**Kick-off: portable electric hydraulic rebar bender**

Steel fixers often have to bend reinforcing bar that is already tied or cast in. They can't take it to a bench machine, and heating it or levering it with a pipe is slow and unsafe. We want a corded hydraulic bender that one person carries to the bar. It is a middle-priced professional tool, and we plan 3,000 a year.

**The work**
- Ribbed bar of 16 to 28 mm, with a strength of up to 650 N/mm². Over its ribs, 20 mm bar measures 23 mm and 28 mm bar 32 mm.
- At least 90° in one stroke at every size, in no more than 6 s.
- Up to one bend a minute for an hour, in dry but dusty weather.
- It must accept a bar that is fixed at one end, and work in any attitude. On flat ground it stands unaided.

**Handling and safety**
- No more than 25 kg with oil.
- It must fit a site locker shelf 850 mm long, 210 mm wide and 210 mm high.
- Both hands need a hold away from the bend.
- When the user lets go, the bend stops and holds. Only a separate, deliberate action opens the tool.

**Supply**
- 230 V single phase from a 16 A site socket.
- The earth on site can't be trusted. One insulation fault must not make the tool dangerous to touch.

**Upkeep**
- A site fitter must be able to top up the oil and change wearing electrical parts with hand tools. There will be no filling rig.

**Our side**
We machine and assemble hydraulic hand tools. Two fitters build them with hand tools, a bench press and simple jigs. Dedicated tooling has to be spread over five years of this volume.

# The design

**What the hardest bar asks for**

A 28 mm bar of 650 N/mm² yields fully at 650 × 28³ / 6 = 2.38 kN·m. With pushing points 70 mm either side of the die, that takes 2 × 2.38 / 0.070 = 68 kN at the start. Friction and the shortening lever raise it; I design for 96 kN, an estimate still to be tested. All parts in the load path must bear the relief valve's force, which has to be higher.

**Decisions**

1. **The bar folds away from the user.** The die stands still at the nose, and a yoke with two horns pushes the bar past it. The alternative is a die on the ram between two fixed horns. Then the bar's ends would swing back along the tool, towards the hands.

2. **The frame is open at the top.** One beam under the axis joins the die's post to the cylinder, so a fixed bar drops in from above. Tie bars on both sides would load the frame evenly, but they would stand where the bar lies and folds. The price is bending: the beam's middle is about 60 mm below the force, so it carries about 6.4 kN·m. It is therefore deep, and pocketed on both sides.

3. **Everything lies on one axis.** A motor above the barrel would reach 96 + 53 + 89 = 238 mm above the ground, over the 210 mm limit. Beside the barrel it would make the tool 53 + 89 + 82.5 = 224.5 mm wide, also too much. In line, the tool uses the length that the shelf allows.

4. **Two die positions replace two dies.** The oval die, 55 × 48 mm, sits 4.5 mm off centre on its post. One way round it leaves 34 mm to the horns, for 32 mm over the ribs. Half a turn leaves 25 mm, for 23 mm. The jaw is 126 mm wide; die and two bar legs need 48 + 2 × 32 = 112 mm.

5. **A stop in the head sets the stroke at 65 mm.** There are 98 mm between die and yoke at rest. At the stop 33 mm remain, so the largest bar is never crushed against the yoke.

6. **The bore is 60 mm, with relief at 380 bar.** That gives 38 N/mm² × 2,827 mm² = 107 kN, 12% over the need. A 50 mm bore would need 490 bar for 96 kN. A 70 mm bore would need only 250 bar, but 36% more oil for the same speed.

7. **Springs bring the ram home.** Two nested springs push with about 400 N at rest and 900 N at full stroke. This saves a reversing valve; the return takes an estimated 5 s. Ball valves hold the ram when the motor stops. A hand lever lifts a separate ball to let it back.

8. **Four radial plungers make the pressure.** They are 6 mm across and driven by an eccentric on the motor shaft, without gears. Each delivers over 1.6 mm of its 3 mm stroke: 4 × 28.3 × 1.6 = 181 mm³ a turn. At 15,000 rpm, and with an estimated 42 cm³/s after losses, the ram moves at 15 mm/s. The plungers sit in lugs on the cylinder's own floor, which keeps the high-pressure ways short.

9. **The reservoir has no free air.** The ram's rod takes 52 cm³ out of the oil. A floating ring piston follows by 18.6 mm, to keep the inlets flooded at any tilt. It has 7.9 mm in reserve for leakage, and 4 mm behind it for hot oil.

10. **Two layers of insulation replace the earth.** A 1,250 W universal motor suits the single-phase supply. Its stator sits in a nylon housing. A moulded sleeve separates rotor and commutator from the shaft, which touches the metal pump.

11. **The motor's fan also cools the oil.** At the 11 A estimated at relief, one 5.3 s bend a minute takes at most 230 × 11 × 5.3 / 60 = 223 W on average. Air passes the motor first, then the fins of the pump case.

12. **Thirteen M8 screws hold the head.** The force averages 107 / 13 = 8.2 kN each. Tightening to 38 N·m gives about 24 kN. The lowest two carry more than the average; their share must be worked out. None stands in the lowest 60°, where the beam joins.

**Making 15,000 over the tooling's life**

- **Head and yoke:** drop-forged 42CrMo4. A block for the head would weigh 31 kg, for a piece of under 7 kg. Forging asks for draft, and for stock on the working faces.
- **Cylinder and ram:** turned from tempered 42CrMo4 bar. The cylinder is drilled from six sides and honed; the rod is hardened, ground and chromed.
- **Die and cap:** hardened 42CrMo4 and C45, milled and turned.
- **Plungers:** 100Cr6, hardened and ground.
- **Pump case:** die-cast A380. Four slides form its lengthwise fins.
- **Motor housing and grip:** moulded PA6-GF30, which insulates. A TPE skin is moulded over the grip.
- **Rotor and stator:** stamped M400-50A sheets; the shaft's sleeve is BMC.
- **Loop handle:** bent S235 rod, welded to laser-cut S355 brackets and feet.
- **Bought:** screws, bearings, balls, seals, commutator, brushes, switch, thermal cut-out, capacitor and cord.

**Order of assembly**

1. Fit delivery valves, bearings, plungers and relief valve to the cylinder.
2. Add ram, springs, head and loop handle.
3. Build the armature into the pump case with seal and floating piston; screw the case to the cylinder.
4. Fit stator, brush guides and baffle to the housing; screw it on and insert the brushes.
5. Lay switch, capacitor and cord in the lower grip; close the upper half.
6. Add return valve, yoke, die and cap.
7. Pour in oil while the ram runs out in steps. Let it home with the plug loose, so air and surplus leave. Set the relief valve by its shim, test the insulation and bend a bar.

**Check against the brief**

| Target | Verdict |
|---|---|
| 16 to 28 mm bar | Met for room with the present die: over the ribs of 20 and 28 mm bar, 2 mm spare at the horns and 1 mm at the stop. Force to be tested: 107 kN against an estimated 96 kN. Strength missed: with the hardest 28 mm bar the post's root reaches an estimated 930 MPa, and its steel yields at 900 MPa or less |
| 90° at every size | To be tested: estimated 100° on 16 mm bar, the least, before spring-back |
| 6 s | To be tested: estimated 5.3 s on the hardest bar |
| One bend a minute for an hour | To be tested; pause if the oil passes 70 °C, which nothing on the tool shows yet. A pause misses the need: fins or fan must then grow |
| Fixed bar, any attitude | Met for dropping in a fixed bar, by the open top. The tool then swings by half the bend, up to an estimated 61°; whether one person can guide it, and oil supply in every attitude, are to be tested |
| Stands unaided | Met: beam and two rear legs |
| 25 kg | Met: 21.0 kg with oil |
| 850 × 210 × 210 mm | Met: 754 × 185 × 187 mm, ram home |
| Two holds | Met: rear grip and front loop, 111 mm behind the horns' tips |
| Stops, holds, opens deliberately | Met for opening: separate lever. Holding by ball valves is to be tested for leakage. Stopping missed: the trigger springs back, but the motor has no brake and runs on briefly. It needs an electric brake that acts whichever hand lets go; the run-on that remains is to be tested |
| 16 A socket | Met at the rated 5.5 A; the estimated 11 A at relief is to be tested |
| Safe without earth | Not shown: creepage distances must be worked out. Insulation to be tested on every tool |
| Upkeep by hand tools | Met: filler plug on top; brushes behind the upper and lower grip halves |
| Middle price, tooling over five years | Not costed: to be done before release, with a timed build to show whether two fitters manage 3,000 a year |

**Weak spots I accept or must settle**

- With the hardest bar, local stress is estimated at 930 MPa in the post's root and up to 890 MPa in the yoke; at relief it would be about 12% higher: 930 × 1.12 = 1,040 MPa, where 42CrMo4 in its usual temper yields at 900 MPa or less. Post and yoke must be made stouter until they stay below yield at relief, which may need a larger die. That would shorten the bar's lever, so force, room and bend angle must then be worked out again. A first head and yoke need an endurance test.
- The die bends 28 mm bar round a 22.5 mm radius. That is tight and may crack the bar: EN 1992-1-1 asks for 3.5 × 28 = 98 mm, and for 2 × 16 = 32 mm even on 16 mm bar. The die must grow, or the permitted uses must be settled with the buyer before sale.
- The gap is open, and nothing forces the second hand onto the loop. The loop needs a second switch, so that the motor runs only while both hands hold on; switch and cable must be double insulated, as loop, head and cylinder are metal.
- At the end of the stroke the pump works against relief until the trigger is released. The motor then takes an estimated 11 A, 10% more than a 10 A switch may carry, so the trigger's switch is rated 16 A. The cut-out is rated only 10 A, so this must stay brief. It must be replaced by a 16 A type, as the 11 A is an estimate, and the loop's switch must match. The plug's 10 A fuse must be chosen anew too. Whether such a cut-out fits behind the field coil is still to be checked.
- Cooling air carries dust through the motor; the 3 mm vents don't filter it. Dust can bridge the insulation, so they need a filter, with the cooling tested again.
- The flange screws need checking every 500 bends. At one a minute that is 8.3 hours' work, so the joint must be made to hold longer.

The model that follows doesn't yet have the loop switch, the motor brake, the higher-rated cut-out and fuse, the vent filter, the longer-holding flange joint, or the stouter post and yoke. All six hold up its release, because without them someone could be hurt.

design.py (build123d, millimetres) builds the pieces and their assembly, and ends with product, the parts list, where each made piece names the folder of its shop programs. Part 1 of 5:

FILE: design.py
"""Portable electro-hydraulic rebar bender: bar 16 to 28 mm, 1250 W, 107 kN at 380 bar.

Head, ram, cylinder, pump, motor and grip lie on one axis, along +y from the nose. Their sizes count from
the point where that axis meets the front of the head's flange; small pieces stand on their own z axis.
"""
import functools
import math

from build123d import *


AXIS_Z = 96  # the axis above the floor
PITCH = {3: 0.5, 4: 0.7, 5: 0.8, 6: 1.0, 8: 1.25, 10: 1.5}
CAP_HEAD = {5: (8.5, 4), 6: (10, 5), 8: (13, 6)}  # ISO 4762: head across, key
PX, NX, PY, NY, PZ, NZ = (1, 0, 0), (-1, 0, 0), (0, 1, 0), (0, -1, 0), (0, 0, 1), (0, 0, -1)

# Head
BARREL_D, FLANGE_T = 106, 12
FLANGE_PCD, FLANGE_ANGLES, FLANGE_HOLE, FLANGE_THREAD = 94, range(-150, 151, 25), 8.5, (8, 13)
NECK_R, NECK_Y, NECK_KNEE_Y, NECK_TURNED_Y, THROAT_R = 38.5, -51, -35.5, -11, 5
BROW_R, BROW_Y, BROW_ANGLE, CHEEK_ANGLE, CHEEK_SUNK = NECK_R + 0.1, -32, 24, 20, 0.6
NOSE_Y, NOSE_R, HEEL_Y, HEEL_R = -232, 55, -13, 38
BEAM_W, KEEL_W, BEAM_EDGE_R, FORGE_DRAFT, FORGE_STOCK = 44, 32, 16, 5, 1.5
BEAM_SIDE = [(NOSE_Y, -5), (NOSE_Y, -AXIS_Z, NOSE_R), (HEEL_Y - 3, -AXIS_Z, HEEL_R), (HEEL_Y, -5)]  # y, z, radius
BEAM_HALF = [(BEAM_W / 2, NOSE_Y - 15), (BEAM_W / 2, -47, 22), (KEEL_W / 2, -34.5, 12), (KEEL_W / 2, 0)]  # its heel narrows between the lowest flange screws
BEAM_FOOT = [(-88, -80), (-88, -AXIS_Z, 5), (-52, -AXIS_Z, 5), (-52, -80)]
BED_Z, BED_UNDER_Z, BED_HALF = -23.5, -38, [(0, NOSE_Y + 0.5), (24, NOSE_Y + 2.6, 20), (36.5, -25), (0, -25)]
BED_CHAMFER, BED_CHAMFER_YS = 1.2, (-176, -62)  # along both edges of the bed
PAD_Z, PAD_W, PAD_Y, PAD_R, PAD_EDGE_R = -19, 46, -183, 5, 1
HEAD_POCKETS = [[(-215, -32), (-213, -73, 27), (-179, -73, 4), (-193.5, -32)],
                [(-169.5, -32), (-160.5, -73, 4), (-117, -73, 4), (-131.5, -32)],
                [(-111.5, -32), (-102.5, -73, 4), (-85, -73, 4), (-87, -32)]]  # their floors
POCKET_DEPTH, POCKET_DRAFT, POCKET_R = 6.5, 18, 3.5
POST_Y, POST_D, POST_PLAY, POST_THREAD, ROOT_R, PAD_FOOT_R = -207, 36, 0.2, (8, 22), 4, 3
SPRING_ROOM_D, SPRING_SEAT_Y, STOP_Y = 55, -31.5, 22  # the spigot stops the ram with the return springs clear of solid by EN 13906
WIPER_GROOVE, WIPER_MOUTH = (40, -48, 5), 37.5  # ISO 6195 A housing 32 x 40 x 5: diameter, y, width; the bore round its lip
ROD_SEAL_GROOVE = (38, -41.5, 4.5)  # the guide bush closes it
BUSH_D, BUSH_Y, BUSH_L, BUSH_TIGHT = 42, sum(ROD_SEAL_GROOVE[1:]), 8, 0.05  # the rod's guide; it centres the outer return spring and seats the inner
HEAD_RING, HEAD_RING_GROOVE = (77, 2), (76.4, 81.8, 1.5)  # O-ring; inside, outside and depth of its groove
OIL_WAY = (24.5, 35, 3)  # from and to which radius, depth
SLOT_R = 1  # in the corners of milled slots and flats

# Die: oval and off centre. Its short side leaves 34 to the horns, for ribbed bar of 22 to 28; half a turn leaves 25, for 16 to 20
DIE_L, DIE_W, DIE_END_R, DIE_H, DIE_OFFSET = 55, 48, 22.5, 37, 4.5
DIE_KEY_W, DIE_KEY_H, KEY_PLAY = 10, 3, 0.4
CAP_D, CAP_T, CAP_GAP, CAP_HOLE = 43.5, 3.5, 1, 8.4
CAP_Z, CAP_KEY_H, POST_SLOT_H = PAD_Z + DIE_H + CAP_GAP, CAP_GAP + DIE_KEY_H - 0.5, CAP_GAP + DIE_KEY_H + SLOT_R

# Yoke
YOKE_BACK_Y, CROTCH_Y, HORN_Y, HORN_OUT, HORN_R, HORN_EDGE_R = -51.5, -86, -150, 82.5, 9, 4
JAW_R, JAW_STOCK, HORN_NOSE_R, HORN_FLANK, HORN_STOCK = 63, 4.5, 7, 20, 3.5  # jaw and noses are milled upright; the stock counts at the foot of the draft
HORN_IN, HORN_X = JAW_R - JAW_STOCK, JAW_R + HORN_NOSE_R
YOKE_TOP, YOKE_UNDER, YOKE_SOLE, YOKE_HUB_R, YOKE_EDGE_R, YOKE_TOP_R = 20.5, -14, -23.2, 28, 2.5, 2
LEDGE_Y, LEDGE_Z, LEDGE_T, LEDGE_HEEL_Y = -178, -14, 7, -120
YOKE_HALF = [(24, YOKE_BACK_Y + 4.2, 30), (63, -64, 50), (HORN_OUT, -91, 35), (HORN_OUT - 2.5, LEDGE_Y, HORN_R), (HORN_IN, LEDGE_Y, HORN_R), (HORN_IN, CROTCH_Y - JAW_STOCK, HORN_IN - 1)]
OVER_LEDGE = [(-20, -40), (20, -40), (20, 14), (0, -3, HORN_R), (-20, 14)]  # the bar's room round a horn's nose, as forged
HORN_POINT = Vector(HORN_X, HORN_Y + HORN_NOSE_R - HORN_NOSE_R / math.sin(math.radians(HORN_FLANK)))  # where the flanks of a nose meet
HORN_FLANKS = [tuple(HORN_POINT + Vector(0, 36).rotate(Axis.Z, way * HORN_FLANK))[:2] for way in (-1, 1)]
HORN_NOSE = [HORN_FLANKS[0], (HORN_POINT.X, HORN_POINT.Y, HORN_NOSE_R), HORN_FLANKS[1]]
SHOULDER = [(23, -40, 0), (23, -86, 26), (52, -105, 36), (100, -105, 0), (100, -40, 0)]
SHOULDER_AT, SHOULDER_FALL, SHOULDER_R = (50, -103, 18), (10, 7), 6  # a point of its floor, which falls backward and outward by these angles
BEVEL_AT, BEVEL_HEADING, BEVEL_W = (HORN_OUT, -112), 31, 20  # under each shoulder
SOCKET_D, SOCKET_L, SOCKET_LEAD, SOCKET_R, YOKE_SCREW_Y = 20, 24, 1.2, 1, -68
YOKE_HEEL = 3.5  # chamfer that clears the head's throat

# Loop handle
HOOP_D, HOOP_X, HOOP_Y, HOOP_TOP, HOOP_FOOT, HOOP_R = 16, 78.5, -31, 83, -62.5, 32
BRACKET_H, BRACKET_T, BRACKET_Z = 22, 6, -51.5
BRACKET_FOOT, BRACKET_HOLES, BRACKET_HOLE, BRACKET_THREAD = 52, (26, 42), 6.6, (6, 11)
BRACKET_ARM, BRACKET_Y = HOOP_X - HOOP_D / 2 - BEAM_W / 2, HOOP_Y - BRACKET_T / 2

# Cylinder and ram
BORE, ROD_D = 60, 32
OVER_RIBS, CROTCH_CLEAR = 32, 1  # the largest bar, and what stays free behind it with the ram on its stop
STROKE = CROTCH_Y - (POST_Y - DIE_OFFSET + DIE_L / 2) - OVER_RIBS - CROTCH_CLEAR
ROD_PLATED_D, ROD_CHROME, ROD_PLAY = ROD_D - 0.04, 0.02, 0.06  # 32 f7 over the chrome; the rod is drawn and ground without it
BUSH_CLOSES = 0.04  # the bush's bore is drawn and turned larger by what its press takes
FLOOR_Y, CYLINDER_END_Y, BARREL_STEP_Y, BARREL_REAR_D = 107, 119, 34, BARREL_D - 1
BARREL_LINE = (BARREL_REAR_D - 1, BARREL_STEP_Y + 0.5, 1)  # a fine groove behind the step: diameter, y, width
EDGE_BREAK = 0.3  # on the cut edges that a hand meets
RUN_OUT_D, RUN_OUT_L, FLOOR_R = BORE + 1, 5.5, 2.5  # where the hone ends, and the return port opens
PISTON_Y = STOP_Y + STROKE
PISTON_GROOVE, GROOVE_R = (49, 96, 4.2), 0.6  # ISO 7425-1 housing 60 x 49 x 4.2
GLIDE_RING, PISTON_RING = (55.2, BORE + 0.2, 4), (48.7, 3.55)  # the piston's seal and the O-ring that spreads it
WEAR_RING_GROOVE = (56.9, 90.4, 4)  # ISO 10766 housing 60 x 56.9 x 4
TIP_Y, ROD_FLAT_Z, ROD_FLAT_L = YOKE_BACK_Y - SOCKET_L + 0.5, 8.5, 8  # the flat takes the yoke's screw
GALLERY_R, GALLERY_ANGLE, GALLERY_D, GALLERY_NOTCH = 35.5, 245, 5, 6  # joins spring room, return valve and reservoir

# Pump
PILOT_D, PLINTH_Y, LUG_W, LUG_IN_R, LUG_END_Y = 68, 124, 13, 11.5, 141.5
PUMP_Y, PUMP_ANGLES, THROW = 131, (0, 90, 180, 270), 1.5
PLUNGER_D, PLUNGER_L, PLUNGER_POCKET = 6, 10.5, (4.4, 9)
INLET_R, INLET_W, INLET_L = 18.4, 3, 9  # a slot across half the bore; the plunger uncovers 1.4 of it
MOUTH_R, INLET_MOUTH, MOUTH_DEPTH = 22, (10, 13), 2  # spreads the inlet under the screen
DELIVERY_R, DELIVERY_D = 21.8, 2.5
PLUG_R, PLUG_L, PLUG_NOSE, FINE_THREAD = 23.7, 10, 2, (8, 1)
PLUG_PIN = (2.6, 10.5)  # fills the spring, so that the plunger can drive air out
DELIVERY_SEAT_Y, DELIVERY_BALL, RETAINER_D, RETAINER_L, RETAINER_HEAD = 123, 4, 6, 6.5, (8, 2)
RETAINER_NOSE, RETAINER_PIN, RETAINER_WAY, RETAINER_CROSS_D = (3.6, -9.5), (2.6, -12), (2, -7.9), 1.6  # diameter and z: the spring's seat, the ball's stop, the oil way
DELIVERY_ROOM = (5, DELIVERY_SEAT_Y - FLOOR_Y - 0.75)
NEEDLE, NOSE_BEARING = (12, 19, 12), (9, 13, 12)  # NK 12/12, HK 0912
SMALL_BEARING, MAIN_BEARING = (8, 22, 7), (15, 32, 9)  # 608, 6002
NOSE_BEARING_Y, NOSE_SEAT = PLINTH_Y - NOSE_BEARING[2] - 0.5, (NOSE_BEARING[1] - 0.015, NOSE_BEARING[2] + 1)  # N6
PLUG_SEAT_R, BAY_R = PLUG_R + 0.5, 3
THRUST_WASHER = (15.6, 2 * LUG_IN_R - 0.3, 1)
SNAP_Y, SNAP_T, SNAP_D = 138.3, 1.2, 24.1  # DIN 472 for a bore of 23
SNAP_GROOVE = (SNAP_D, SNAP_Y, 1.3)
MAGNET, MAGNET_AT, MAGNET_SUNK = (8, 3), (18, -18), 2
CASE_THREAD = (5, 12)

# Relief valve, set at the works by a shim under its spring
RELIEF_X, RELIEF_Y, RELIEF_SEAT_Z, RELIEF_SEAT_D, RELIEF_BALL, RELIEF_BORE = -12, 113, -17.5, 1.5, 3, 6
RELIEF_FEED, RELIEF_OUTLET = (2.5, RELIEF_SEAT_Z + 3.5), (3, RELIEF_SEAT_Z - 3)  # diameter, z
CUP_Z, CUP_RIM, ADJUSTER_Z, ADJUSTER_L, ADJUSTER_NOSE, ADJUSTER_GROOVE = RELIEF_SEAT_Z - 2, 2, -32.5, 16, 7.5, (3.6, 1.2, 2)
RELIEF_STEP_Z, RELIEF_FACE_Z, RELIEF_FACE_D, ADJUSTER_HEAD, SHIM = ADJUSTER_Z - 4.5, ADJUSTER_Z - ADJUSTER_L, 16, (12, 3.5), (3, 5.9, 0.5)

# Return valve
FLAT_X, BLOCK_T, BLOCK_L, BLOCK_H, VALVE_Y = -46, 28, 34, 50, 101
FLAT_Y = VALVE_Y - BLOCK_L / 2 - 0.5
STEM_X, STEM_D = FLAT_X - BLOCK_T / 2, 10
STEM_FOOT, CAM_TOP, STEM_CAM_R, STEM_THROW, STEM_CAM_ANGLE = -3.5, 4.5, 2.5, 2.2, 215  # an eccentric pin
STEM_CAM = Vector(STEM_THROW, 0).rotate(Axis.Z, STEM_CAM_ANGLE)
BLOCK_SCREWS, BLOCK_THREAD, BLOCK_SINK = [(y, z) for y in (-11, 11) for z in (-19, 19)], (5, 8.5), (9, 5.2)
SEAT_D, RETURN_D, DRAIN_D, PORT_GROOVE = 3.2, 5, 7, (2, 1.15)  # the poppet's seat and the way to the gallery
PRESSURE_RING, RETURN_RING = (8, 1.5), (7, 1.5)
POPPET_BALL, POPPET_ROOM, POPPET_SPRING_AT, BLEED_D, BLEED_Y = 6, (7.8, 11), 4.04, 3.5, VALVE_Y + 2
TAPPET_D, TAPPET_L, TAPPET_FLAT, TAPPET_PIN, TAPPET_DIMPLE, TAPPET_ROOM = 7, 8.8, 2.5, (1.6, 12.7), 1.1, 11.5  # three flats pass the oil; the pin stands 0.2 clear of the ball
STEM_GROOVE, STEM_STOP_Z, VALVE_TURN = (7.6, 7, 2), 19.5, 45
STEM_COLLAR_D, STEM_COLLAR_Z, DOG, STOP_SLOT_W = 12, 14, (2.5, 2), 3  # the stem's collar, and the stop screw's point in it
LEVER_Z, LEVER_HUB_D, LEVER_HUB_H, LEVER_L, LEVER_D, LEVER_NECK_D, KNURL_FROM, LEVER_ANGLE = 49, 16, 11, 51, 13, 8.4, 27, -121
TENON_D, TENON_W = 8, 6.5  # double flat that carries the lever
COIL_D, COIL_WIRE, COIL_PITCH, COIL_TURNS, COIL_EXTRA, COIL_Z, COIL_LEG, COIL_PRELOAD = 14, 1.6, 1.7, 8, 150, 28.2, 5, 70
HOOK_X, HOOK_R, HOOK_BEND, HOOK_TIP, FOOT_BEND, FOOT_L = 11.5, 5, 3.2, -2, 2.4, 2.5

# Pump case
GASKET_T, GASKET_RING = 1, (PILOT_D + 1, 82)
GASKET_SEAT_R, GASKET_GAP = 43.3, 0.8  # a recess sets its squeeze, and the rim round it bears on the cylinder
CASE_Y, CASE_FLANGE_Y, CASE_END_Y = CYLINDER_END_Y, 195, 204.5
CASE_BORE, CASE_CORE_R, CHANNEL_R, FIN_R, CASE_LUG_T, CASE_SCREW_R, CASE_HOLE = 66, 39, 37, 46.3, 4.5, 42.5, 5.3
TOP_FINS, SIDE_FINS = [(-5.7, 2.8), (5.7, 2.8)], [(-22.3, 4.2), (-11.3, 2.8), (0, 2.8), (11.3, 2.8), (22.3, 4.2)]  # offset, thickness at the tip
CASE_RIB = [(15.1, 32.7), (26, 33.4, 1), (28.2, 35.6, 1), (15.6, 42.4, 1)]
AIR_WAY_R, TOP_AIR_WAYS, SIDE_AIR_WAYS = (39.8, 44.9), [(-11.4, 5.8), (0, 6.2), (11.4, 5.8)], [(-16.4, 5.2), (-5.6, 6.2), (5.6, 6.2), (16.4, 5.2)]  # through the rear flange: offset, width
RIB_ANGLE, RIB_R, FILLER_Y, BREATHER_Y = -28, 44.4, 136, 180
RIB_PORTS = [(FILLER_Y, *FINE_THREAD, 13), (BREATHER_Y, 5, PITCH[5], 10)]  # y, thread, pitch, spot face
CORNERS = (45, 135, 225, 315)
COLLAR_R, EAR_SQUARE, EAR_R, EAR_BLEND, MOTOR_SCREW_R = 47.7, 85, 14, 5, 48
EAR_LEAD = (3.6, 7.5)  # cored for the tap drill: diameter, depth
LEG = [(16.5, -40, 0), (27.3, -AXIS_Z, 2), (45, -AXIS_Z, 2), (35.3, -36, 0)]
LEG_POCKETS = [([(24.7, -64, 2), (30, -92, 2), (40.7, -92, 2), (36.2, -64, 2)], 6),
               ([(22, -43.5, 2), (27, -70, 2), (36, -70, 2), (31.5, -39, 2)], 3.8)]  # outline and depth, less at the root
CAST_STOCK, CAST_DRAFT, CAST_R, FIN_ROOT_R, CAST_EDGE = 0.5, 1.5, 0.8, 1.2, 0.6
REGISTER_R, REGISTER_H, CASE_WALL_Y, HUB_Y, HUB_R, CASE_NOTCH_H = 44, 2, 198, 179, 20, 4
CASE_FLOOR_Y = CASE_END_Y - REGISTER_H - 0.7  # of the hollow toward the fan
SHAFT_SEAL, HUB_BORE_D, MAIN_BEARING_Y = (14, 24, 7), 26, 191.5
MAIN_BACK_Y = MAIN_BEARING_Y + MAIN_BEARING[2]
BORE_CLIP_GROOVE, SHAFT_CLIP_GROOVE = (33.7, MAIN_BACK_Y, 1.3), (14.3, MAIN_BEARING_Y - 1.1, 1.1)  # DIN 472 32 and DIN 471 15
SCREEN_T, SCREEN_RING, SCREEN_SLOTS = 0.5, (21, PILOT_D - 0.3), (48, 16, 30, 0.6)  # count, from and to which radius, width
TUBE_D, TUBE_BORE, TUBE_Y, TUBE_SPIGOT_L = 28, 20, LUG_END_Y + SCREEN_T + 0.2, 10.5
OUTER_RING, INNER_RING = (61.5, 2.5), (27.5, 2.5)  # the compensator's O-rings
TUBE_RING, TUBE_GROOVE = (23.5, 1.5), (23.7, 7, 2)  # O-ring; diameter, place and width of its groove in the spigot
COMPENSATOR_T, COMPENSATOR_GROOVE = 10, (2.22, 3.2)  # depth and width for O-rings of 2.5
COMPENSATOR_WEB, COMPENSATOR_RECESS = 6.5, 58  # its back takes the buffer and passes over the hub
COMPENSATOR_CHANNEL = (23.5, 12, 2.5)  # in its face, from the bays to the inlets: radius, width, depth
HOT_TRAVEL = 4  # behind the full place: 11 cm3 for oil at 70 C
COMPENSATOR_Y, BUFFER_Y = HUB_Y - HOT_TRAVEL - COMPENSATOR_WEB, HUB_Y - HOT_TRAVEL
BUFFER_RING, BUFFER_L, BUFFER_TIP_R, BUFFER_NOTCH = (44, 56.6), CASE_WALL_Y - BUFFER_Y, 2, 6
COMPENSATOR_TRAVEL = round(STROKE * ROD_D ** 2 / (CASE_BORE ** 2 - TUBE_D ** 2), 1)
BREATHER_KEY, BREATHER_H, BREATHER_BORE, BREATHER_VENT = 8, 6.5, (2, 11.5), (1.5, 2.5)  # diameter and depth; diameter and z

# Motor housing
EAR_END_Y, COLLAR_END_Y, SEAM_Y, TONGUE_Y = 225.5, 228, 314, 305
MOTOR_R, PANEL_R, BAND_R, MOTOR_IN_R, WALL = 44.5, 43, 45.6, 40.5, 3
PANEL_END_Y, PANEL_SIDE = 288, [(COLLAR_END_Y - 1, 25.5), (277, 25.5, 6), (298, 41)]  # y, z
BAND = [(-39.5, COLLAR_END_Y - 1, 0), (39.5, COLLAR_END_Y - 1, 0), (39, 284, 3), (30, 296, 3), (-30, 296, 3), (-39, 284, 3)]
SHIELD_HALF = [(11.6, 238.5, 6), (20.3, 249.5, 8), (20.6, 276, 1), (16.4, 276, 1), (16.3, 251, 5), (9.7, 242, 3)]
CHEVRON_YS, CHEVRON_HALF, CHEVRON_SWEEP, CHEVRON_W, CHEVRON_LINE, RELIEF_H = (245, 254, 263), 11.2, 6.5, 6, 1.2, 0.7
PLATE_PAD = [(234, -8, 2), (244, -18, 2), (298, -17, 2), (309, -6, 2), (309, 6, 2), (298, 17, 2), (244, 18, 2), (234, 8, 2)]  # y, z
PLATE_X, PLATE_R, PLATE_SUNK = 45.5, 55, 0.6
HUMP_R, HUMP_Y, HUMP_FOOT_Z, HUMP_DRAFT, HUMP_EDGE_R = 50, 299, 24, 14, 2
HUMP_INSIDE_R = WALL / 2
HUMP_HALF = [(23, 284.5), (35.5, 308), (36, 337.5), (14, 354.5)]
CREST_R, CREST_Y, CREST_BEVEL, CREST_HALF = 51, 308, 4, [(14, 297), (22.5, 324), (22.5, 367)]
BULKHEAD_Y, MOTOR_NECK_R, MOTOR_NECK_Y, TOWER_R = SEAM_Y - WALL, 41.4, 322, 19
TOWER_IN_R, TOWER_DRAFT = 17.1, 3.5  # the commutator's room; the mould's halves shut on this cone in its windows
NECK_GROOVE, NECK_GROOVE_X = (2 * MOTOR_NECK_R - 3.2, SEAM_Y + 2, 3), 32  # the grip closes on it
SIDE_WAY_R, SIDE_WAY_Z, BRUSH_BOSS_Z, BRUSH_BOSS_W = 42, 21, 30.5, 20.5

# Motor
STATOR_Y, STACK_L, STATOR_D, STATOR_BACK_R, POLE_W, ROTOR_D, AIR_GAP = 243, 50, 78, 32, 24, 44, 0.5
STATOR_SCREW_X, COIL_END, SLOTS = 34, 11, 12
FAN_Y, FAN_D, FAN_W, BAFFLE_Y, BAFFLE_EYE_R = 208, 78, 12, 222, 26
BAFFLE_POSTS, BAFFLE_POST_R, BAFFLE_POST_W, BAFFLE_PROUD = (28, 152, 208, 332), (40.4, 42.5), 6, 1
FAN_BLADES, FAN_BLADE, RIB_ROOT_R = 17, (16, 1.5), 0.6
FAN_SEAT_D, FAN_COLLAR, CORE_SEAT_D, TAIL_D, SLEEVE_D, COMMUTATOR_BORE = 17.5, (19, 3), 12, 10, 15.4, 13
COMMUTATOR_Y, COMMUTATOR_D, COMMUTATOR_L, BRUSH_Y, CREEPAGE = 311, 28, 20, 324, 8
SLEEVE_Y, TAIL_Y, REAR_BEARING_Y = FAN_Y + FAN_W + FAN_COLLAR[1], COMMUTATOR_Y - 4, COMMUTATOR_Y + COMMUTATOR_L + CREEPAGE
FIELD_WINDING, ARMATURE_WINDING, AMPS = (120, 0.85), (80, 0.56), 5.5  # turns of a coil, conductors in a slot, and their wire
CUT_OUT, CUT_OUT_Z = (15, 4, 7), 28  # on the back of the upper field coil
BRUSH, BRUSH_PLAY, TERMINAL_T, GUIDE_D, GUIDE_R, GUIDE_L, GUIDE_THREAD_L = (6, 10, 15), 0.1, 0.5, 15, 16, 26.5, 5
GUIDE_SEAT_D, GUIDE_COLLAR_D, GUIDE_COLLAR_T, GUIDE_COLLAR_Z = GUIDE_D - 0.05, 17, 1.5, BRUSH_BOSS_Z - GUIDE_R  # the collar lies flush in its boss
TAG_T, TAG_BORE, TAG_R, TAG_LUG_R, TAG_SCREW_Y, TAG_HOLE, TAG_PILOT = 0.8, GUIDE_D + 0.1, 9.5, 3.5, 13, 3.2, (2.4, 9.5)  # the screw stands so far behind the guide's axis
BLADE_W, BLADE_Y, BLADE_END, BLADE_DETENT = 4.8, 4, 18, (1.4, 3.8)  # tab DIN 46244, 4.8 x 0.8; its hole, and how far that lies from the tip
TAG = [(TAG_R, -TAG_R, TAG_R - 0.5), (TAG_R, 7, 6), (TAG_LUG_R, TAG_SCREW_Y + TAG_LUG_R, 3), (-TAG_LUG_R, TAG_SCREW_Y + TAG_LUG_R, 3),
       *((-x, BLADE_Y + side * BLADE_W / 2, TAG_T) for side in (1, -1) for x in (TAG_R, BLADE_END)[::side]), (-TAG_R, -TAG_R, TAG_R - 0.5)]
CUP_SEAT_D, CUP_FLOOR, CUP_RING = 25, 1.5, (21.5, 25.2)  # the rubber cup of the rear bearing; its free bore and outside

# Grip
GRIP_H, GRIP_WALL, SOFT_T, COVER_KNEE_Y, COVER_END_Y, COVER_END_R = 17, 3.6, 1.3, 344, 362, 34.5
SEAM_GAP = (0.15, 0.6)  # toward the motor housing: at the parting, and its draft
SHADOW_H = 0.4  # of the set-back line between the halves
GRIP_LEVELS = [(0, 0), (0.35, 0.07), (0.62, 0.21), (0.84, 0.46), (0.96, 0.74), (1, 1)]  # share of the height, share of an edge's roll
# x, y, corner radius, and how far the edge that follows rolls in toward the top
GRIP_RIM = [(38, 314, 0, 6), (95, 411, 22, 8), (89.5, 449, 7, 10), (45, 453.5, 100, 12), (0, 456, 100, 11), (-34, 453, 20, 7), (-54.5, 457.5, 9, 4),
            (-56.5, 377, 60, 5), (-40, 314, 0, 0)]
GRIP_WINDOW = [(30, 346.5, 0, 2), (65, 400.5, 15, 6), (54, 427, 9, 12), (22, 420.5, 60, 12), (-8, 411.5, 20, 10), (-37, 411.5, 1.5, 2.5), (-37, 397, 4, 2.5),
               (-39.5, 391, 4, 2.5), (-41, 370, 5, 2.5), (-22, 346.5, 0, 0)]
SOFT_ZONE = [(33, 368), (71, 339), (120, 400), (120, 480), (-36, 480), (-36, 439), (-37.5, 430.5), (-29.5, 421.5), (-9, 421), (-2, 412), (10, 395)]
GRIP_SCREWS = [(-45, 443.5), (-46, 400.5), (43.5, 437.5), (82.5, 413.5), (-32.5, 344.5), (32.5, 344.5)]
GRIP_SCREW_Z, GRIP_WELL_D = 9, 8.2
GRIP_PILOT_D, GRIP_PILOTS = 3.4, (14.8, 14.8, 13, 13, 13, 13)  # the screws' holes in the lower half and their depths
COVER_STEP_D, COVER_STEP = 4.6, 13  # clearance over the holes in the two tall bosses
GATE_PAD = (93.2, 415.5, 4, 2.5)  # flat for the gate, under the soft skin: x, y, width, height
LIP_T, LIP_H, LIP_PLAY = 1, 1.5, 0.15  # along the seam of the halves
HOOKS, HOOK_Z, HOOK_SLOT = [(26, 444.5, -90), (70.5, 390, 148.5), (49, 355, 148.5)], 5, 4  # for the motor's leads: x, y, heading
VENT_X, VENT_YS, VENT_L, VENT_W = 23.7, (352.6, 357.2), 12, 3
RAMP_AT, RAMP_ANGLE, RAMP_W = (0, 356.2, 35), 33, 20
TREAD_XS, TREAD_Y, TREAD_DEPTH = range(-24, 47, 7), 449, 0.4
SOFT_SEAM_W = 0.6  # of the groove in which the soft skin ends
CORD_AT, CORD_ANGLE, CORD_D, CORD_BOSS_D, GUARD_D, GUARD_L = (79, 457), -8, 8, 24, 15.5, 58
TRIGGER_X, TRIGGER_Y, TRIGGER_W, TRIGGER_L, TRIGGER_H, TRIGGER_EDGE_R, TRIGGER_TRAVEL = -22.5, 395, 24, 21, 14, 1.5, 5
TRIGGER_PIN, TRIGGER_PIN_Y = (2, 12), TRIGGER_L - 3  # ISO 8752
SWITCH, SWITCH_Y = (34, 17, 16), 422
CAPACITOR, CAPACITOR_AT = (18, 11, 7), (25, 433)
CRADLE_PLAY = 0.15  # on each side of switch and capacitor
GUARD_COLLAR = (GUARD_D + 3, 7, 3)  # diameter, how far inside the boss, width
CLAMP_BACK, CLAMP_SPAN, CLAMP_W, CLAMP_H, CORD_BED, CLAMP_RIB = 17.5, 14, 6.4, 6, CORD_D - 1, 1.6
CLAMP_BED = [(CORD_D / 2 + 0.1, -CLAMP_W), (CORD_D / 2 + 0.1, -CLAMP_RIB), (CORD_BED / 2, -CLAMP_RIB / 4), (CORD_BED / 2, CLAMP_RIB / 4), (CORD_D / 2 + 0.1, CLAMP_RIB), (CORD_D / 2 + 0.1, CLAMP_W)]

# Coil springs: wire, outside, active coils, free length, fitted length
CAM_ANGLE = 45  # where the eccentric stands: two plungers are out, two are in
LIFT = round(THROW * math.cos(math.radians(CAM_ANGLE)), 2)
PLUNGER_ROOM = PLUG_R - NEEDLE[1] / 2 - PLUNGER_L + PLUNGER_POCKET[1]
PLUNGER_SPRING = (0.6, 4.1, 14.25, 17)  # 6 to 12.5 N: it keeps the plunger on its bearing up to 20,000 rpm
SPRINGS = {"return": (4.5, 53, 7.75, 171, PISTON_Y - SPRING_SEAT_Y), "inner return": (3.6, 42, 9.5, 163, PISTON_Y - BUSH_Y - BUSH_L),
           "plunger out": (*PLUNGER_SPRING, PLUNGER_ROOM - LIFT), "plunger in": (*PLUNGER_SPRING, PLUNGER_ROOM + LIFT),
           "delivery": (0.4, 3.8, 3.5, 4.2, 3.62), "relief": (1.1, 5.6, 5, 12.55, CUP_Z - CUP_RIM - ADJUSTER_Z - SHIM[2]),
           "poppet": (0.6, 6.4, 4, 12, POPPET_ROOM[1] - POPPET_SPRING_AT)}

# Turned profiles: radius, place along the axis and corner radius, rising along the axis. A fit's clearance comes off the shaft.
THREAD_RELIEF = 1.6
TIP_R, ROD_R, PISTON_R, PLUNGER_R = SOCKET_D / 2 - 0.02, ROD_PLATED_D / 2 - ROD_CHROME, BORE / 2 - 0.12, PLUNGER_D / 2 - 0.01
STEM_R, STEM_COLLAR_R, TENON_Z, STUD_Z = STEM_D / 2 - 0.02, STEM_COLLAR_D / 2 - 0.03, LEVER_Z - LEVER_HUB_H / 2, LEVER_Z + LEVER_HUB_H / 2 - 0.5
FLANGE_PROFILE = [(NECK_R + 1, NECK_TURNED_Y), (NECK_R + 1, 0, 1), (BARREL_D / 2, 0, 1), (BARREL_D / 2, FLANGE_T - 0.4), (BARREL_D / 2 - 0.4, FLANGE_T),
                  (BORE / 2 - 0.03, FLANGE_T, GROOVE_R), (BORE / 2 - 0.03, STOP_Y - 0.8), (BORE / 2 - 0.3, STOP_Y)]
NECK_BORE = [(ROD_D / 2 + 0.25, NECK_Y - 1), (ROD_D / 2 + 0.25, ROD_SEAL_GROOVE[1]), (ROD_SEAL_GROOVE[0] / 2, ROD_SEAL_GROOVE[1], GROOVE_R), (ROD_SEAL_GROOVE[0] / 2, BUSH_Y),
             (BUSH_D / 2, BUSH_Y, GROOVE_R), (BUSH_D / 2, SPRING_SEAT_Y - 0.5), (BUSH_D / 2 + 0.3, SPRING_SEAT_Y), (SPRING_ROOM_D / 2, SPRING_SEAT_Y, 1),
             (SPRING_ROOM_D / 2, STOP_Y - 2), (SPRING_ROOM_D / 2 + 0.5, STOP_Y)]
BUSH_PROFILE = [(BUSH_D / 2 - GROOVE_R, 0), ((BUSH_D + BUSH_TIGHT) / 2, 1), ((BUSH_D + BUSH_TIGHT) / 2, BUSH_L)]
BUSH_BORE_R = (ROD_PLATED_D + ROD_PLAY + BUSH_CLOSES) / 2  # H7
BUSH_BORE = [(BUSH_BORE_R, 0), (BUSH_BORE_R, BUSH_L - 0.5), (BUSH_BORE_R + 0.3, BUSH_L)]
BARREL_PROFILE = [(BARREL_D / 2 - 0.4, FLANGE_T), (BARREL_D / 2, FLANGE_T + 0.4), (BARREL_D / 2, BARREL_STEP_Y), (BARREL_REAR_D / 2, BARREL_STEP_Y + 0.5),
                  (BARREL_REAR_D / 2, CYLINDER_END_Y, 1.5), (PILOT_D / 2 - 0.03, CYLINDER_END_Y), (PILOT_D / 2 - 0.03, LUG_END_Y - 1), (PILOT_D / 2 - 0.6, LUG_END_Y)]
BARREL_BORE = [(BORE / 2 + 0.8, FLANGE_T), (BORE / 2, FLANGE_T + 2.5), (BORE / 2, FLOOR_Y - RUN_OUT_L - 1.2), (RUN_OUT_D / 2, FLOOR_Y - RUN_OUT_L), (RUN_OUT_D / 2, FLOOR_Y, FLOOR_R)]
CAM_ROOM = [(NOSE_SEAT[0] / 2, PLINTH_Y - NOSE_SEAT[1]), (NOSE_SEAT[0] / 2, PLINTH_Y - 0.5), (NOSE_SEAT[0] / 2 + 0.2, PLINTH_Y), (LUG_IN_R, PLINTH_Y), (LUG_IN_R, LUG_END_Y - 0.5), (LUG_IN_R + 0.5, LUG_END_Y)]
RAM_PROFILE = [(TIP_R - 1, TIP_Y), (TIP_R, TIP_Y + 1), (TIP_R, YOKE_BACK_Y, 1), (ROD_R - 0.7, YOKE_BACK_Y), (ROD_R, YOKE_BACK_Y + 1.9), (ROD_R, PISTON_Y, 1),
               (PISTON_R - 0.2, PISTON_Y), (PISTON_R, PISTON_Y + 0.2), (PISTON_R, FLOOR_Y - 5.5), (PISTON_R - 1.2, FLOOR_Y - 2.5), (ROD_D / 2 + 1.5, FLOOR_Y - 2.5), (ROD_D / 2, FLOOR_Y)]
CAP_PROFILE = [(CAP_D / 2, -CAP_KEY_H), (CAP_D / 2, CAP_T - 1), (CAP_D / 2 - 1, CAP_T)]
STEM_CAM_PROFILE = [(STEM_CAM_R - 0.3, STEM_FOOT), (STEM_CAM_R, STEM_FOOT + 0.3), (STEM_CAM_R, CAM_TOP, GROOVE_R)]
STEM_PROFILE = [(STEM_R, STEM_FOOT), (STEM_R, STEM_COLLAR_Z), (STEM_COLLAR_R, STEM_COLLAR_Z), (STEM_COLLAR_R, BLOCK_H / 2), (STEM_D / 2, BLOCK_H / 2),
                (STEM_D / 2, TENON_Z), (TENON_D / 2 - 0.03, TENON_Z), (TENON_D / 2 - 0.03, STUD_Z), (3, STUD_Z), (3, STUD_Z + 7.3), (2.3, STUD_Z + 8)]
HANDLE_PROFILE = [(LEVER_NECK_D / 2, 14), (5, 15.5), (LEVER_D / 2, KNURL_FROM), (LEVER_D / 2, LEVER_L - 1), (LEVER_D / 2 - 1, LEVER_L)]
TAPPET_R = TAPPET_D / 2 - 0.02
TAPPET_PROFILE = [(TAPPET_R - 0.2, 0), (TAPPET_R, 0.2), (TAPPET_R, TAPPET_L - 0.3), (TAPPET_R - 0.3, TAPPET_L), (TAPPET_PIN[0] / 2, TAPPET_L + 0.4, GROOVE_R), (TAPPET_PIN[0] / 2, TAPPET_PIN[1])]
CUP_PROFILE, CUP_CONE = [(2.7, 0), (2.7, CUP_RIM), (1.5, CUP_RIM), (1.5, 5.6), (1.1, 6)], 1.42
ADJUSTER_PROFILE = [(SHIM[0] / 2 - 0.4, -2.5), (SHIM[0] / 2 - 0.05, -2), (SHIM[0] / 2 - 0.05, 0),
                    (RELIEF_BORE / 2 - 0.25, 0), (RELIEF_BORE / 2 - 0.05, 0.3), (RELIEF_BORE / 2 - 0.05, ADJUSTER_NOSE - 1), (4, ADJUSTER_NOSE), (4, ADJUSTER_L),
                    (ADJUSTER_HEAD[0] / 2, ADJUSTER_L), (ADJUSTER_HEAD[0] / 2, ADJUSTER_L + ADJUSTER_HEAD[1] - 0.5), (ADJUSTER_HEAD[0] / 2 - 0.5, ADJUSTER_L + ADJUSTER_HEAD[1])]
PLUNGER_PROFILE = [(PLUNGER_R - 0.4, 0), (PLUNGER_R, 0.4), (PLUNGER_R, PLUNGER_L)]
PLUG_PROFILE = [(PLUG_PIN[0] / 2 - 0.4, -PLUG_PIN[1]), (PLUG_PIN[0] / 2, 1 - PLUG_PIN[1]), (PLUG_PIN[0] / 2, 0),
                (PLUNGER_D / 2 - 0.2, 0), (3.35, 0.55), (3.35, PLUG_NOSE - 0.3), (4, PLUG_NOSE + 0.3), (4, PLUG_L - 0.5), (3.4, PLUG_L)]
RETAINER_PROFILE = [(RETAINER_PIN[0] / 2, RETAINER_PIN[1]), (RETAINER_PIN[0] / 2, RETAINER_NOSE[1]), (RETAINER_NOSE[0] / 2, RETAINER_NOSE[1]), (RETAINER_NOSE[0] / 2, -RETAINER_L),
                    (RETAINER_D / 2 - 0.6, -RETAINER_L), (RETAINER_D / 2, 0.6 - RETAINER_L), (RETAINER_D / 2, 0), (RETAINER_HEAD[0] / 2, 0),
                    (RETAINER_HEAD[0] / 2, RETAINER_HEAD[1] - 0.4), (RETAINER_HEAD[0] / 2 - 0.4, RETAINER_HEAD[1])]
PLUG_SOCKET, RETAINER_SOCKET = (4, 2.8), (2.5, 3)  # key, depth
RESERVOIR_BORE = [(GASKET_SEAT_R, CASE_Y), (GASKET_SEAT_R, CASE_Y + GASKET_GAP), (PILOT_D / 2 + 0.5, CASE_Y + GASKET_GAP), (PILOT_D / 2, CASE_Y + GASKET_GAP + 1), (PILOT_D / 2, TUBE_Y),
                  (CASE_BORE / 2, TUBE_Y + 3), (CASE_BORE / 2, HUB_Y + 4.3), (CASE_BORE / 2 - 1.3, HUB_Y + 5.8)]
MAIN_SEAT_R = MAIN_BEARING[1] / 2 - 0.01  # N7 for the 6002
HUB_BORE = [(HUB_BORE_D / 2, HUB_Y - 1), (HUB_BORE_D / 2, MAIN_BEARING_Y - 0.8), (HUB_BORE_D / 2 + 0.3, MAIN_BEARING_Y), (MAIN_SEAT_R, MAIN_BEARING_Y),
            (MAIN_SEAT_R, CASE_END_Y - 0.5), (MAIN_SEAT_R + 0.5, CASE_END_Y)]
HUB_FACE = [(HUB_R, HUB_Y), (HUB_BORE_D / 2 + 0.4, HUB_Y), (HUB_BORE_D / 2 - 0.2, HUB_Y + 1.5)]  # with the lead-in for the tube's O-ring
SPIGOT_R = HUB_BORE_D / 2 + 0.03
TUBE_PROFILE = [(TUBE_D / 2 - 0.6, TUBE_Y - HUB_Y), (TUBE_D / 2, TUBE_Y - HUB_Y + 2), (TUBE_D / 2, 0), (SPIGOT_R, 0), (SPIGOT_R, TUBE_SPIGOT_L - 1), (SPIGOT_R - 0.3, TUBE_SPIGOT_L)]
SEAL_SEAT_Y = TUBE_Y + SHAFT_SEAL[2] + 0.8
SEAL_SEAT = [(r, y - HUB_Y) for r, y in ((SHAFT_SEAL[1] / 2 + 0.3, TUBE_Y), (SHAFT_SEAL[1] / 2, TUBE_Y + 0.8), (SHAFT_SEAL[1] / 2, SEAL_SEAT_Y))]  # DIN 3760, 14 x 24 x 7
COMPENSATOR_PROFILE = [(CASE_BORE / 2 - 0.6, 0), (CASE_BORE / 2 - 0.1, 0.5), (CASE_BORE / 2 - 0.1, COMPENSATOR_T - 0.5), (CASE_BORE / 2 - 0.6, COMPENSATOR_T)]
COMPENSATOR_BORE = [(TUBE_D / 2 + 0.1, 0), (TUBE_D / 2 + 0.1, COMPENSATOR_WEB), (COMPENSATOR_RECESS / 2, COMPENSATOR_WEB, GROOVE_R), (COMPENSATOR_RECESS / 2, COMPENSATOR_T)]
OUTER_GROOVE, INNER_GROOVE = ((d + 2 * way * COMPENSATOR_GROOVE[0], (COMPENSATOR_WEB - COMPENSATOR_GROOVE[1]) / 2, COMPENSATOR_GROOVE[1]) for d, way in ((CASE_BORE, -1), (TUBE_D, 1)))
OIL_PLUG_PROFILE = [(3.4, -10), (4, -9.4), (4, 0), (6, 0), (6, 3), (5.5, 3.5)]
BREATHER_PROFILE = [(1.9, -8), (2.5, -7.4), (2.5, 0), (5, 0), (5, BREATHER_H - 1), (3.6, BREATHER_H)]
JOURNAL_R, MAIN_JOURNAL_R, SHAFT_END_Y = SMALL_BEARING[0] / 2, MAIN_BEARING[0] / 2 + 0.003, REAR_BEARING_Y + SMALL_BEARING[2]  # k5 for the 6002
NOSE_JOURNAL_R, CAM_R = NOSE_BEARING[0] / 2 - 0.002, NEEDLE[0] / 2 - 0.002  # h5, as raceways of the needles

CAM_Y, CAM_END_Y, CAM_LEAD, TRACK_R = PLINTH_Y - 0.2, SNAP_Y, 2.6, SHAFT_SEAL[0] / 2
SHAFT_FRONT = [(NOSE_JOURNAL_R - 0.6, NOSE_BEARING_Y), (NOSE_JOURNAL_R, NOSE_BEARING_Y + 1.2), (NOSE_JOURNAL_R, CAM_Y), (NOSE_JOURNAL_R + 0.6, CAM_Y), (MAIN_JOURNAL_R, CAM_Y + CAM_LEAD),
               (MAIN_JOURNAL_R, MAIN_BACK_Y), (MAIN_JOURNAL_R + 1, MAIN_BACK_Y), (MAIN_JOURNAL_R + 1, FAN_Y - 1), (FAN_SEAT_D / 2 + 0.03, FAN_Y), (FAN_SEAT_D / 2 + 0.03, FAN_Y + FAN_W),
               (FAN_COLLAR[0] / 2, FAN_Y + FAN_W)]
SEAL_TRACK = [(TRACK_R + 1, CAM_END_Y), (TRACK_R - 1.5, CAM_END_Y, 1), (TRACK_R, CAM_END_Y + 4, 2), (TRACK_R, MAIN_BEARING_Y - 5, 1), (TRACK_R + 1, MAIN_BEARING_Y - 2)]  # with a lead-in of 20 degrees
KNURLED_SEATS = [(CORE_SEAT_D, SLEEVE_Y, TAIL_Y), (TAIL_D, TAIL_Y, REAR_BEARING_Y)]  # under the sleeve: diameter, from, to
SHAFT_REAR = [(FAN_COLLAR[0] / 2, SLEEVE_Y), *((d / 2, y) for d, *ends in KNURLED_SEATS for y in ends), (JOURNAL_R, REAR_BEARING_Y), (JOURNAL_R, SHAFT_END_Y - 0.5), (JOURNAL_R - 0.5, SHAFT_END_Y)]
FRONT_SHOULDERS = [(NOSE_JOURNAL_R, CAM_Y, -1), (MAIN_JOURNAL_R, MAIN_BACK_Y, -1), (*SHAFT_FRONT[-2], -1)]  # radius of the seat, y, and which way the seat runs
REAR_SHOULDERS = [(JOURNAL_R, REAR_BEARING_Y, 1), *((d / 2, y, 1) for d, y, _ in reversed(KNURLED_SEATS))]
GUIDE_COLLAR = [(d / 2, z) for z, way in ((GUIDE_COLLAR_Z - GUIDE_COLLAR_T, 1), (GUIDE_COLLAR_Z, -1)) for d in (GUIDE_D, GUIDE_COLLAR_D)[::way]]
GUIDE_PROFILE = [(GUIDE_D / 2 - 0.5, 0), (GUIDE_D / 2, 0.5), *GUIDE_COLLAR, (GUIDE_D / 2, GUIDE_L - 0.6), (GUIDE_D / 2 - 0.6, GUIDE_L)]


def polar(r, angle, y):
    """The point r from the axis, at an angle from the top toward +x."""
    return Vector(r * math.sin(math.radians(angle)), y, r * math.cos(math.radians(angle)))


def across(y):
    """The plane square to the axis at y; its sketch coordinates are x and z."""
    return Plane.XZ.offset(-y)


def both_sides(half):
    """An outline from its half on the +x side."""
    return [*half, *((-c[0], *c[1:]) for c in reversed(half))]


def outline(corners, plane=Plane.XY):
    """The face within corners (u, v) or (u, v, radius)."""
    points, ends, arcs = [Vector(c[0], c[1]) for c in corners], [], []
    for k, (corner, p) in enumerate(zip(corners, points)):
        radius = corner[2] if len(corner) > 2 else 0
        back, on = (points[k - 1] - p).normalized(), (points[(k + 1) % len(points)] - p).normalized()
        half = math.acos(max(-1, min(1, back.dot(on)))) / 2
        ends.append((p + back * (radius / math.tan(half)), p + on * (radius / math.tan(half))))
        arcs.append([Edge.make_three_point_arc(ends[k][0], p + (back + on).normalized() * (radius / math.sin(half) - radius), ends[k][1])] if radius else [])
    edges = [e for k in range(len(points)) for e in (*arcs[k], Edge.make_line(ends[k][1], ends[(k + 1) % len(points)][0]))]
    face = Face(Wire(edges))
    return plane * (face if face.normal_at().Z > 0 else -face)


def inset(corners, by, shrink=0):
    """Anticlockwise corners with each edge moved inward by its own distance; radii follow by shrink."""
    by = by if isinstance(by, list) else [by] * len(corners)
    points, moved = [Vector(c[0], c[1]) for c in corners], []
    for k, (corner, p) in enumerate(zip(corners, points)):
        a, b = (p - points[k - 1]).normalized(), (points[(k + 1) % len(points)] - p).normalized()
        turn = a.cross(b).Z
        if abs(turn) > 0.5:
            q = p + (b * by[k - 1] - a * by[k]) / turn
        else:
            q = p + Vector(0, 0, 1).cross(a + b) * ((by[k - 1] + by[k]) / 2 / (1 + a.dot(b)))
        radius = corner[2] if len(corner) > 2 else 0
        moved.append((q.X, q.Y, radius and max(radius - math.copysign(1, turn) * shrink, 0.8)))
    return moved


def turn_z(profile, mode=Mode.ADD):
    """Revolves a half section (r, z) about z."""
    revolve(outline(profile, Plane.XZ), Axis.Z, mode=mode)


def turn_y(profile, mode=Mode.ADD):
    """Revolves a half section (r, y) about the machine's axis."""
    revolve(outline(profile), Axis.Y, mode=mode)


def band(inner_d, outer_d, start, length):
    """The half section of a plain ring."""
    return [(inner_d / 2, start), (outer_d / 2, start), (outer_d / 2, start + length), (inner_d / 2, start + length)]


def to_axis(profile, bore_d=0):
    """The half section between a turned profile and the axis, or a plain bore."""
    return [(bore_d / 2, profile[0][1]), *profile, (bore_d / 2, profile[-1][1])]


def boss(at, along, d, length, draft=0, mode=Mode.ADD):
    """A round boss from a point; with draft it narrows on its way."""
    plane = Plane(Vector(at), z_dir=along)
    tip = d / 2 - length * math.tan(math.radians(draft))
    add(Solid.make_cone(d / 2, tip, length, plane) if draft else Solid.make_cylinder(d / 2, length, plane), mode=mode)


def bore(at, along, d, depth, draft=0):
    """A hole with a flat floor."""
    boss(at, along, d, depth, draft, Mode.SUBTRACT)


def drill(at, along, d, depth, mode=Mode.SUBTRACT):
    """A hole that ends in a 118 degree point."""
    section = outline([(0, 0), (d / 2, 0), (d / 2, depth), (0, depth + 0.3 * d)], Plane.XZ)
    add(Plane(Vector(at), z_dir=along) * Solid.revolve(section, 360, Axis.Z), mode=mode)


def tap(at, along, d, depth):
    """A blind coarse thread, with its core hole two and a half pitches deeper."""
    core, floor = round(d - PITCH[d], 1), depth + 2.5 * PITCH[d]
    section = outline([(0, 0), (d / 2, 0), (d / 2, depth), (core / 2, depth), (core / 2, floor), (0, floor + 0.3 * core)], Plane.XZ)
    add(Plane(Vector(at), z_dir=along) * Solid.revolve(section, 360, Axis.Z), mode=Mode.SUBTRACT)


def slab(x0, x1, y0, y1, z0, z1, mode=Mode.ADD):
    add(Solid.make_box(x1 - x0, y1 - y0, z1 - z0, Plane((x0, y0, z0))), mode=mode)


def hexagon(z, key, height, mode=Mode.ADD):
    """A hexagon of that key size from z; a socket if it is taken away."""
    corners = [(key / math.sqrt(3) * math.cos(k * math.pi / 3), key / math.sqrt(3) * math.sin(k * math.pi / 3)) for k in range(6)]
    extrude(outline(corners, Plane.XY.offset(z)), height, mode=mode)


def key_socket(z, key, depth):
    """A broached hexagon under the face at z, in its pilot hole."""
    drill((0, 0, z), NZ, key + 0.1, depth + 0.5)
    hexagon(z - depth, key, depth, Mode.SUBTRACT)


def groove(d, start, width, radius=0):
    """The half section of a groove in a shaft."""
    return [(d / 2, start, radius), (d / 2 + 6, start), (d / 2 + 6, start + width), (d / 2, start + width, radius)]


def undercut(r, shoulder, way):
    """The half section of an undercut DIN 509 E 0.6 x 0.2, where a seat that runs that way meets its shoulder."""
    return [(r + 0.2, shoulder + 2.8 * way), (r - 0.2, shoulder + 1.3 * way), (r - 0.2, shoulder, GROOVE_R), (r + 0.8, shoulder)]


def relief(d, start):
    """The groove at the end of a thread of that diameter."""
    return d - 1.4, start, THREAD_RELIEF


def lean(height, draft=FORGE_DRAFT):
    return height * math.tan(math.radians(draft))


def drafted(side, way=1, mode=Mode.ADD):
    """An anticlockwise outline (y, z) drawn out toward +x with the forge's draft; with way -1 it widens, as the die's steel does."""
    loft([outline(inset(side, way * lean(x), way * lean(x)), Plane.YZ.offset(x)) for x in (0, BARREL_D / 2 + 7)], ruled=True, mode=mode)


def sharp_edges(part, way):
    """The edges of a solid at which its faces turn outward (way 1) or inward (-1)."""
    sides, found = {}, []
    for face in part.faces():
        for edge in face.edges():
            sides.setdefault(edge, []).append(face)
    for edge, faces in sides.items():
        if len(faces) == 2:
            a, b = (face.normal_at(edge @ 0.5) for face in faces)
            if a.dot(b) < 0.98 and way * a.cross(b).dot(edge % 0.5) > 0:
                found.append(edge)
    return found


def ridges(part):
    return sharp_edges(part, 1)


def creases(part):
    return sharp_edges(part, -1)


def from_axis(edge):
    """How far the middle of an edge lies from the machine's axis."""
    return math.hypot(edge.center().X, edge.center().Z)


GALLERY, GALLERY_MOUTH = polar(GALLERY_R, GALLERY_ANGLE, 0), polar(GALLERY_R - 0.8, GALLERY_ANGLE, 0)
PORTS = [(0, SEAT_D, PRESSURE_RING[0]), (GALLERY.Z, RETURN_D, RETURN_RING[0])]  # of the valve block: z, bore, O-ring
COIL_FOOT = tuple(Vector(COIL_D / 2, -COIL_LEG).rotate(Axis.Z, LEVER_ANGLE - 90 - COIL_EXTRA))[:2]
STOP_SLOT_L = round(2 * STEM_COLLAR_R * math.sin(math.radians(VALVE_TURN / 2) + math.asin(DOG[0] / 2 / STEM_COLLAR_R)), 1)
STOP_SLOT_FLOOR = STEM_COLLAR_D / 2 - DOG[1] - 1
BED_SIDE = Axis(Vector(BED_HALF[1][:2]), Vector(BED_HALF[2]) - Vector(BED_HALF[1][:2]))
BED_CHAMFER_PATH = [BED_SIDE.intersect(across(y)) + BED_SIDE.direction.cross(Vector(PZ)) * BED_CHAMFER + (0, 0, BED_Z) for y in BED_CHAMFER_YS]  # beside the edge
PAD = both_sides([(PAD_W / 2, NOSE_Y - 6), (PAD_W / 2, PAD_Y, PAD_R)])
CASE_WAIST = [(r, y + way * lean(r - CASE_CORE_R, 1))  # the half section between the case's flanges, which the die's slides form
              for y, way in ((CASE_Y + CASE_LUG_T, -1), (CASE_FLANGE_Y, 1)) for r in (2 * AXIS_Z, CHANNEL_R - 1.5)[::way]]
PORT_LEADS = [(polar(RIB_R + 1, RIB_ANGLE + d / 4, y), d / 2, 0.7 * d) for y, d, *_ in RIB_PORTS]  # cast from above: where, diameter, depth
BEHIND_EARS = to_axis([(r, EAR_END_Y + lean(MOTOR_SCREW_R - 3 - r, 1)) for r in (MOTOR_IN_R - 5, 2 * MOTOR_R)] + [(2 * MOTOR_R, COLLAR_END_Y)])
TOWER_END_Y = SHAFT_END_Y + CUP_FLOOR
TOWER_ROOM = [*((TOWER_IN_R - lean(y - BULKHEAD_Y, TOWER_DRAFT), y) for y in (BULKHEAD_Y, REAR_BEARING_Y - 2)), (CUP_SEAT_D / 2, REAR_BEARING_Y - 0.5), (CUP_SEAT_D / 2, TOWER_END_Y)]
HANDLE_SCREWS = [(Vector(side * BEAM_W / 2, BRACKET_Y - along, BRACKET_Z), Vector(side, 0, 0)) for side in (-1, 1) for along in BRACKET_HOLES]  # on the beam's side; outward


# ---- Head, die, yoke and loop handle ----

def beam_half():
    """The beam with its rounded lower flange, and the pockets between its ribs."""
    with BuildPart() as pockets:
        for floor in HEAD_POCKETS:
            extrude(outline(floor, Plane.YZ.offset(BEAM_W / 2 - POCKET_DEPTH)), 10, taper=-POCKET_DRAFT)
        fillet(pockets.edges().group_by(Axis.X)[0].filter_by_position(Axis.Z, -AXIS_Z, BED_UNDER_Z), POCKET_R)
    with BuildPart() as beam:
        extrude(outline(BEAM_SIDE, Plane.YZ), BEAM_W / 2 + 2, taper=FORGE_DRAFT)
        extrude(outline(to_axis(BEAM_HALF)), -AXIS_Z - 4, mode=Mode.INTERSECT)
        fillet([e for e in ridges(beam.part) if e.center().X > 1 and e.center().Z < -10], BEAM_EDGE_R)
        add(pockets.part, mode=Mode.SUBTRACT)
        fillet([e for e in ridges(beam.part) if e.center().X > 1 and e.center().Z < -33], POCKET_R)
    return beam.part
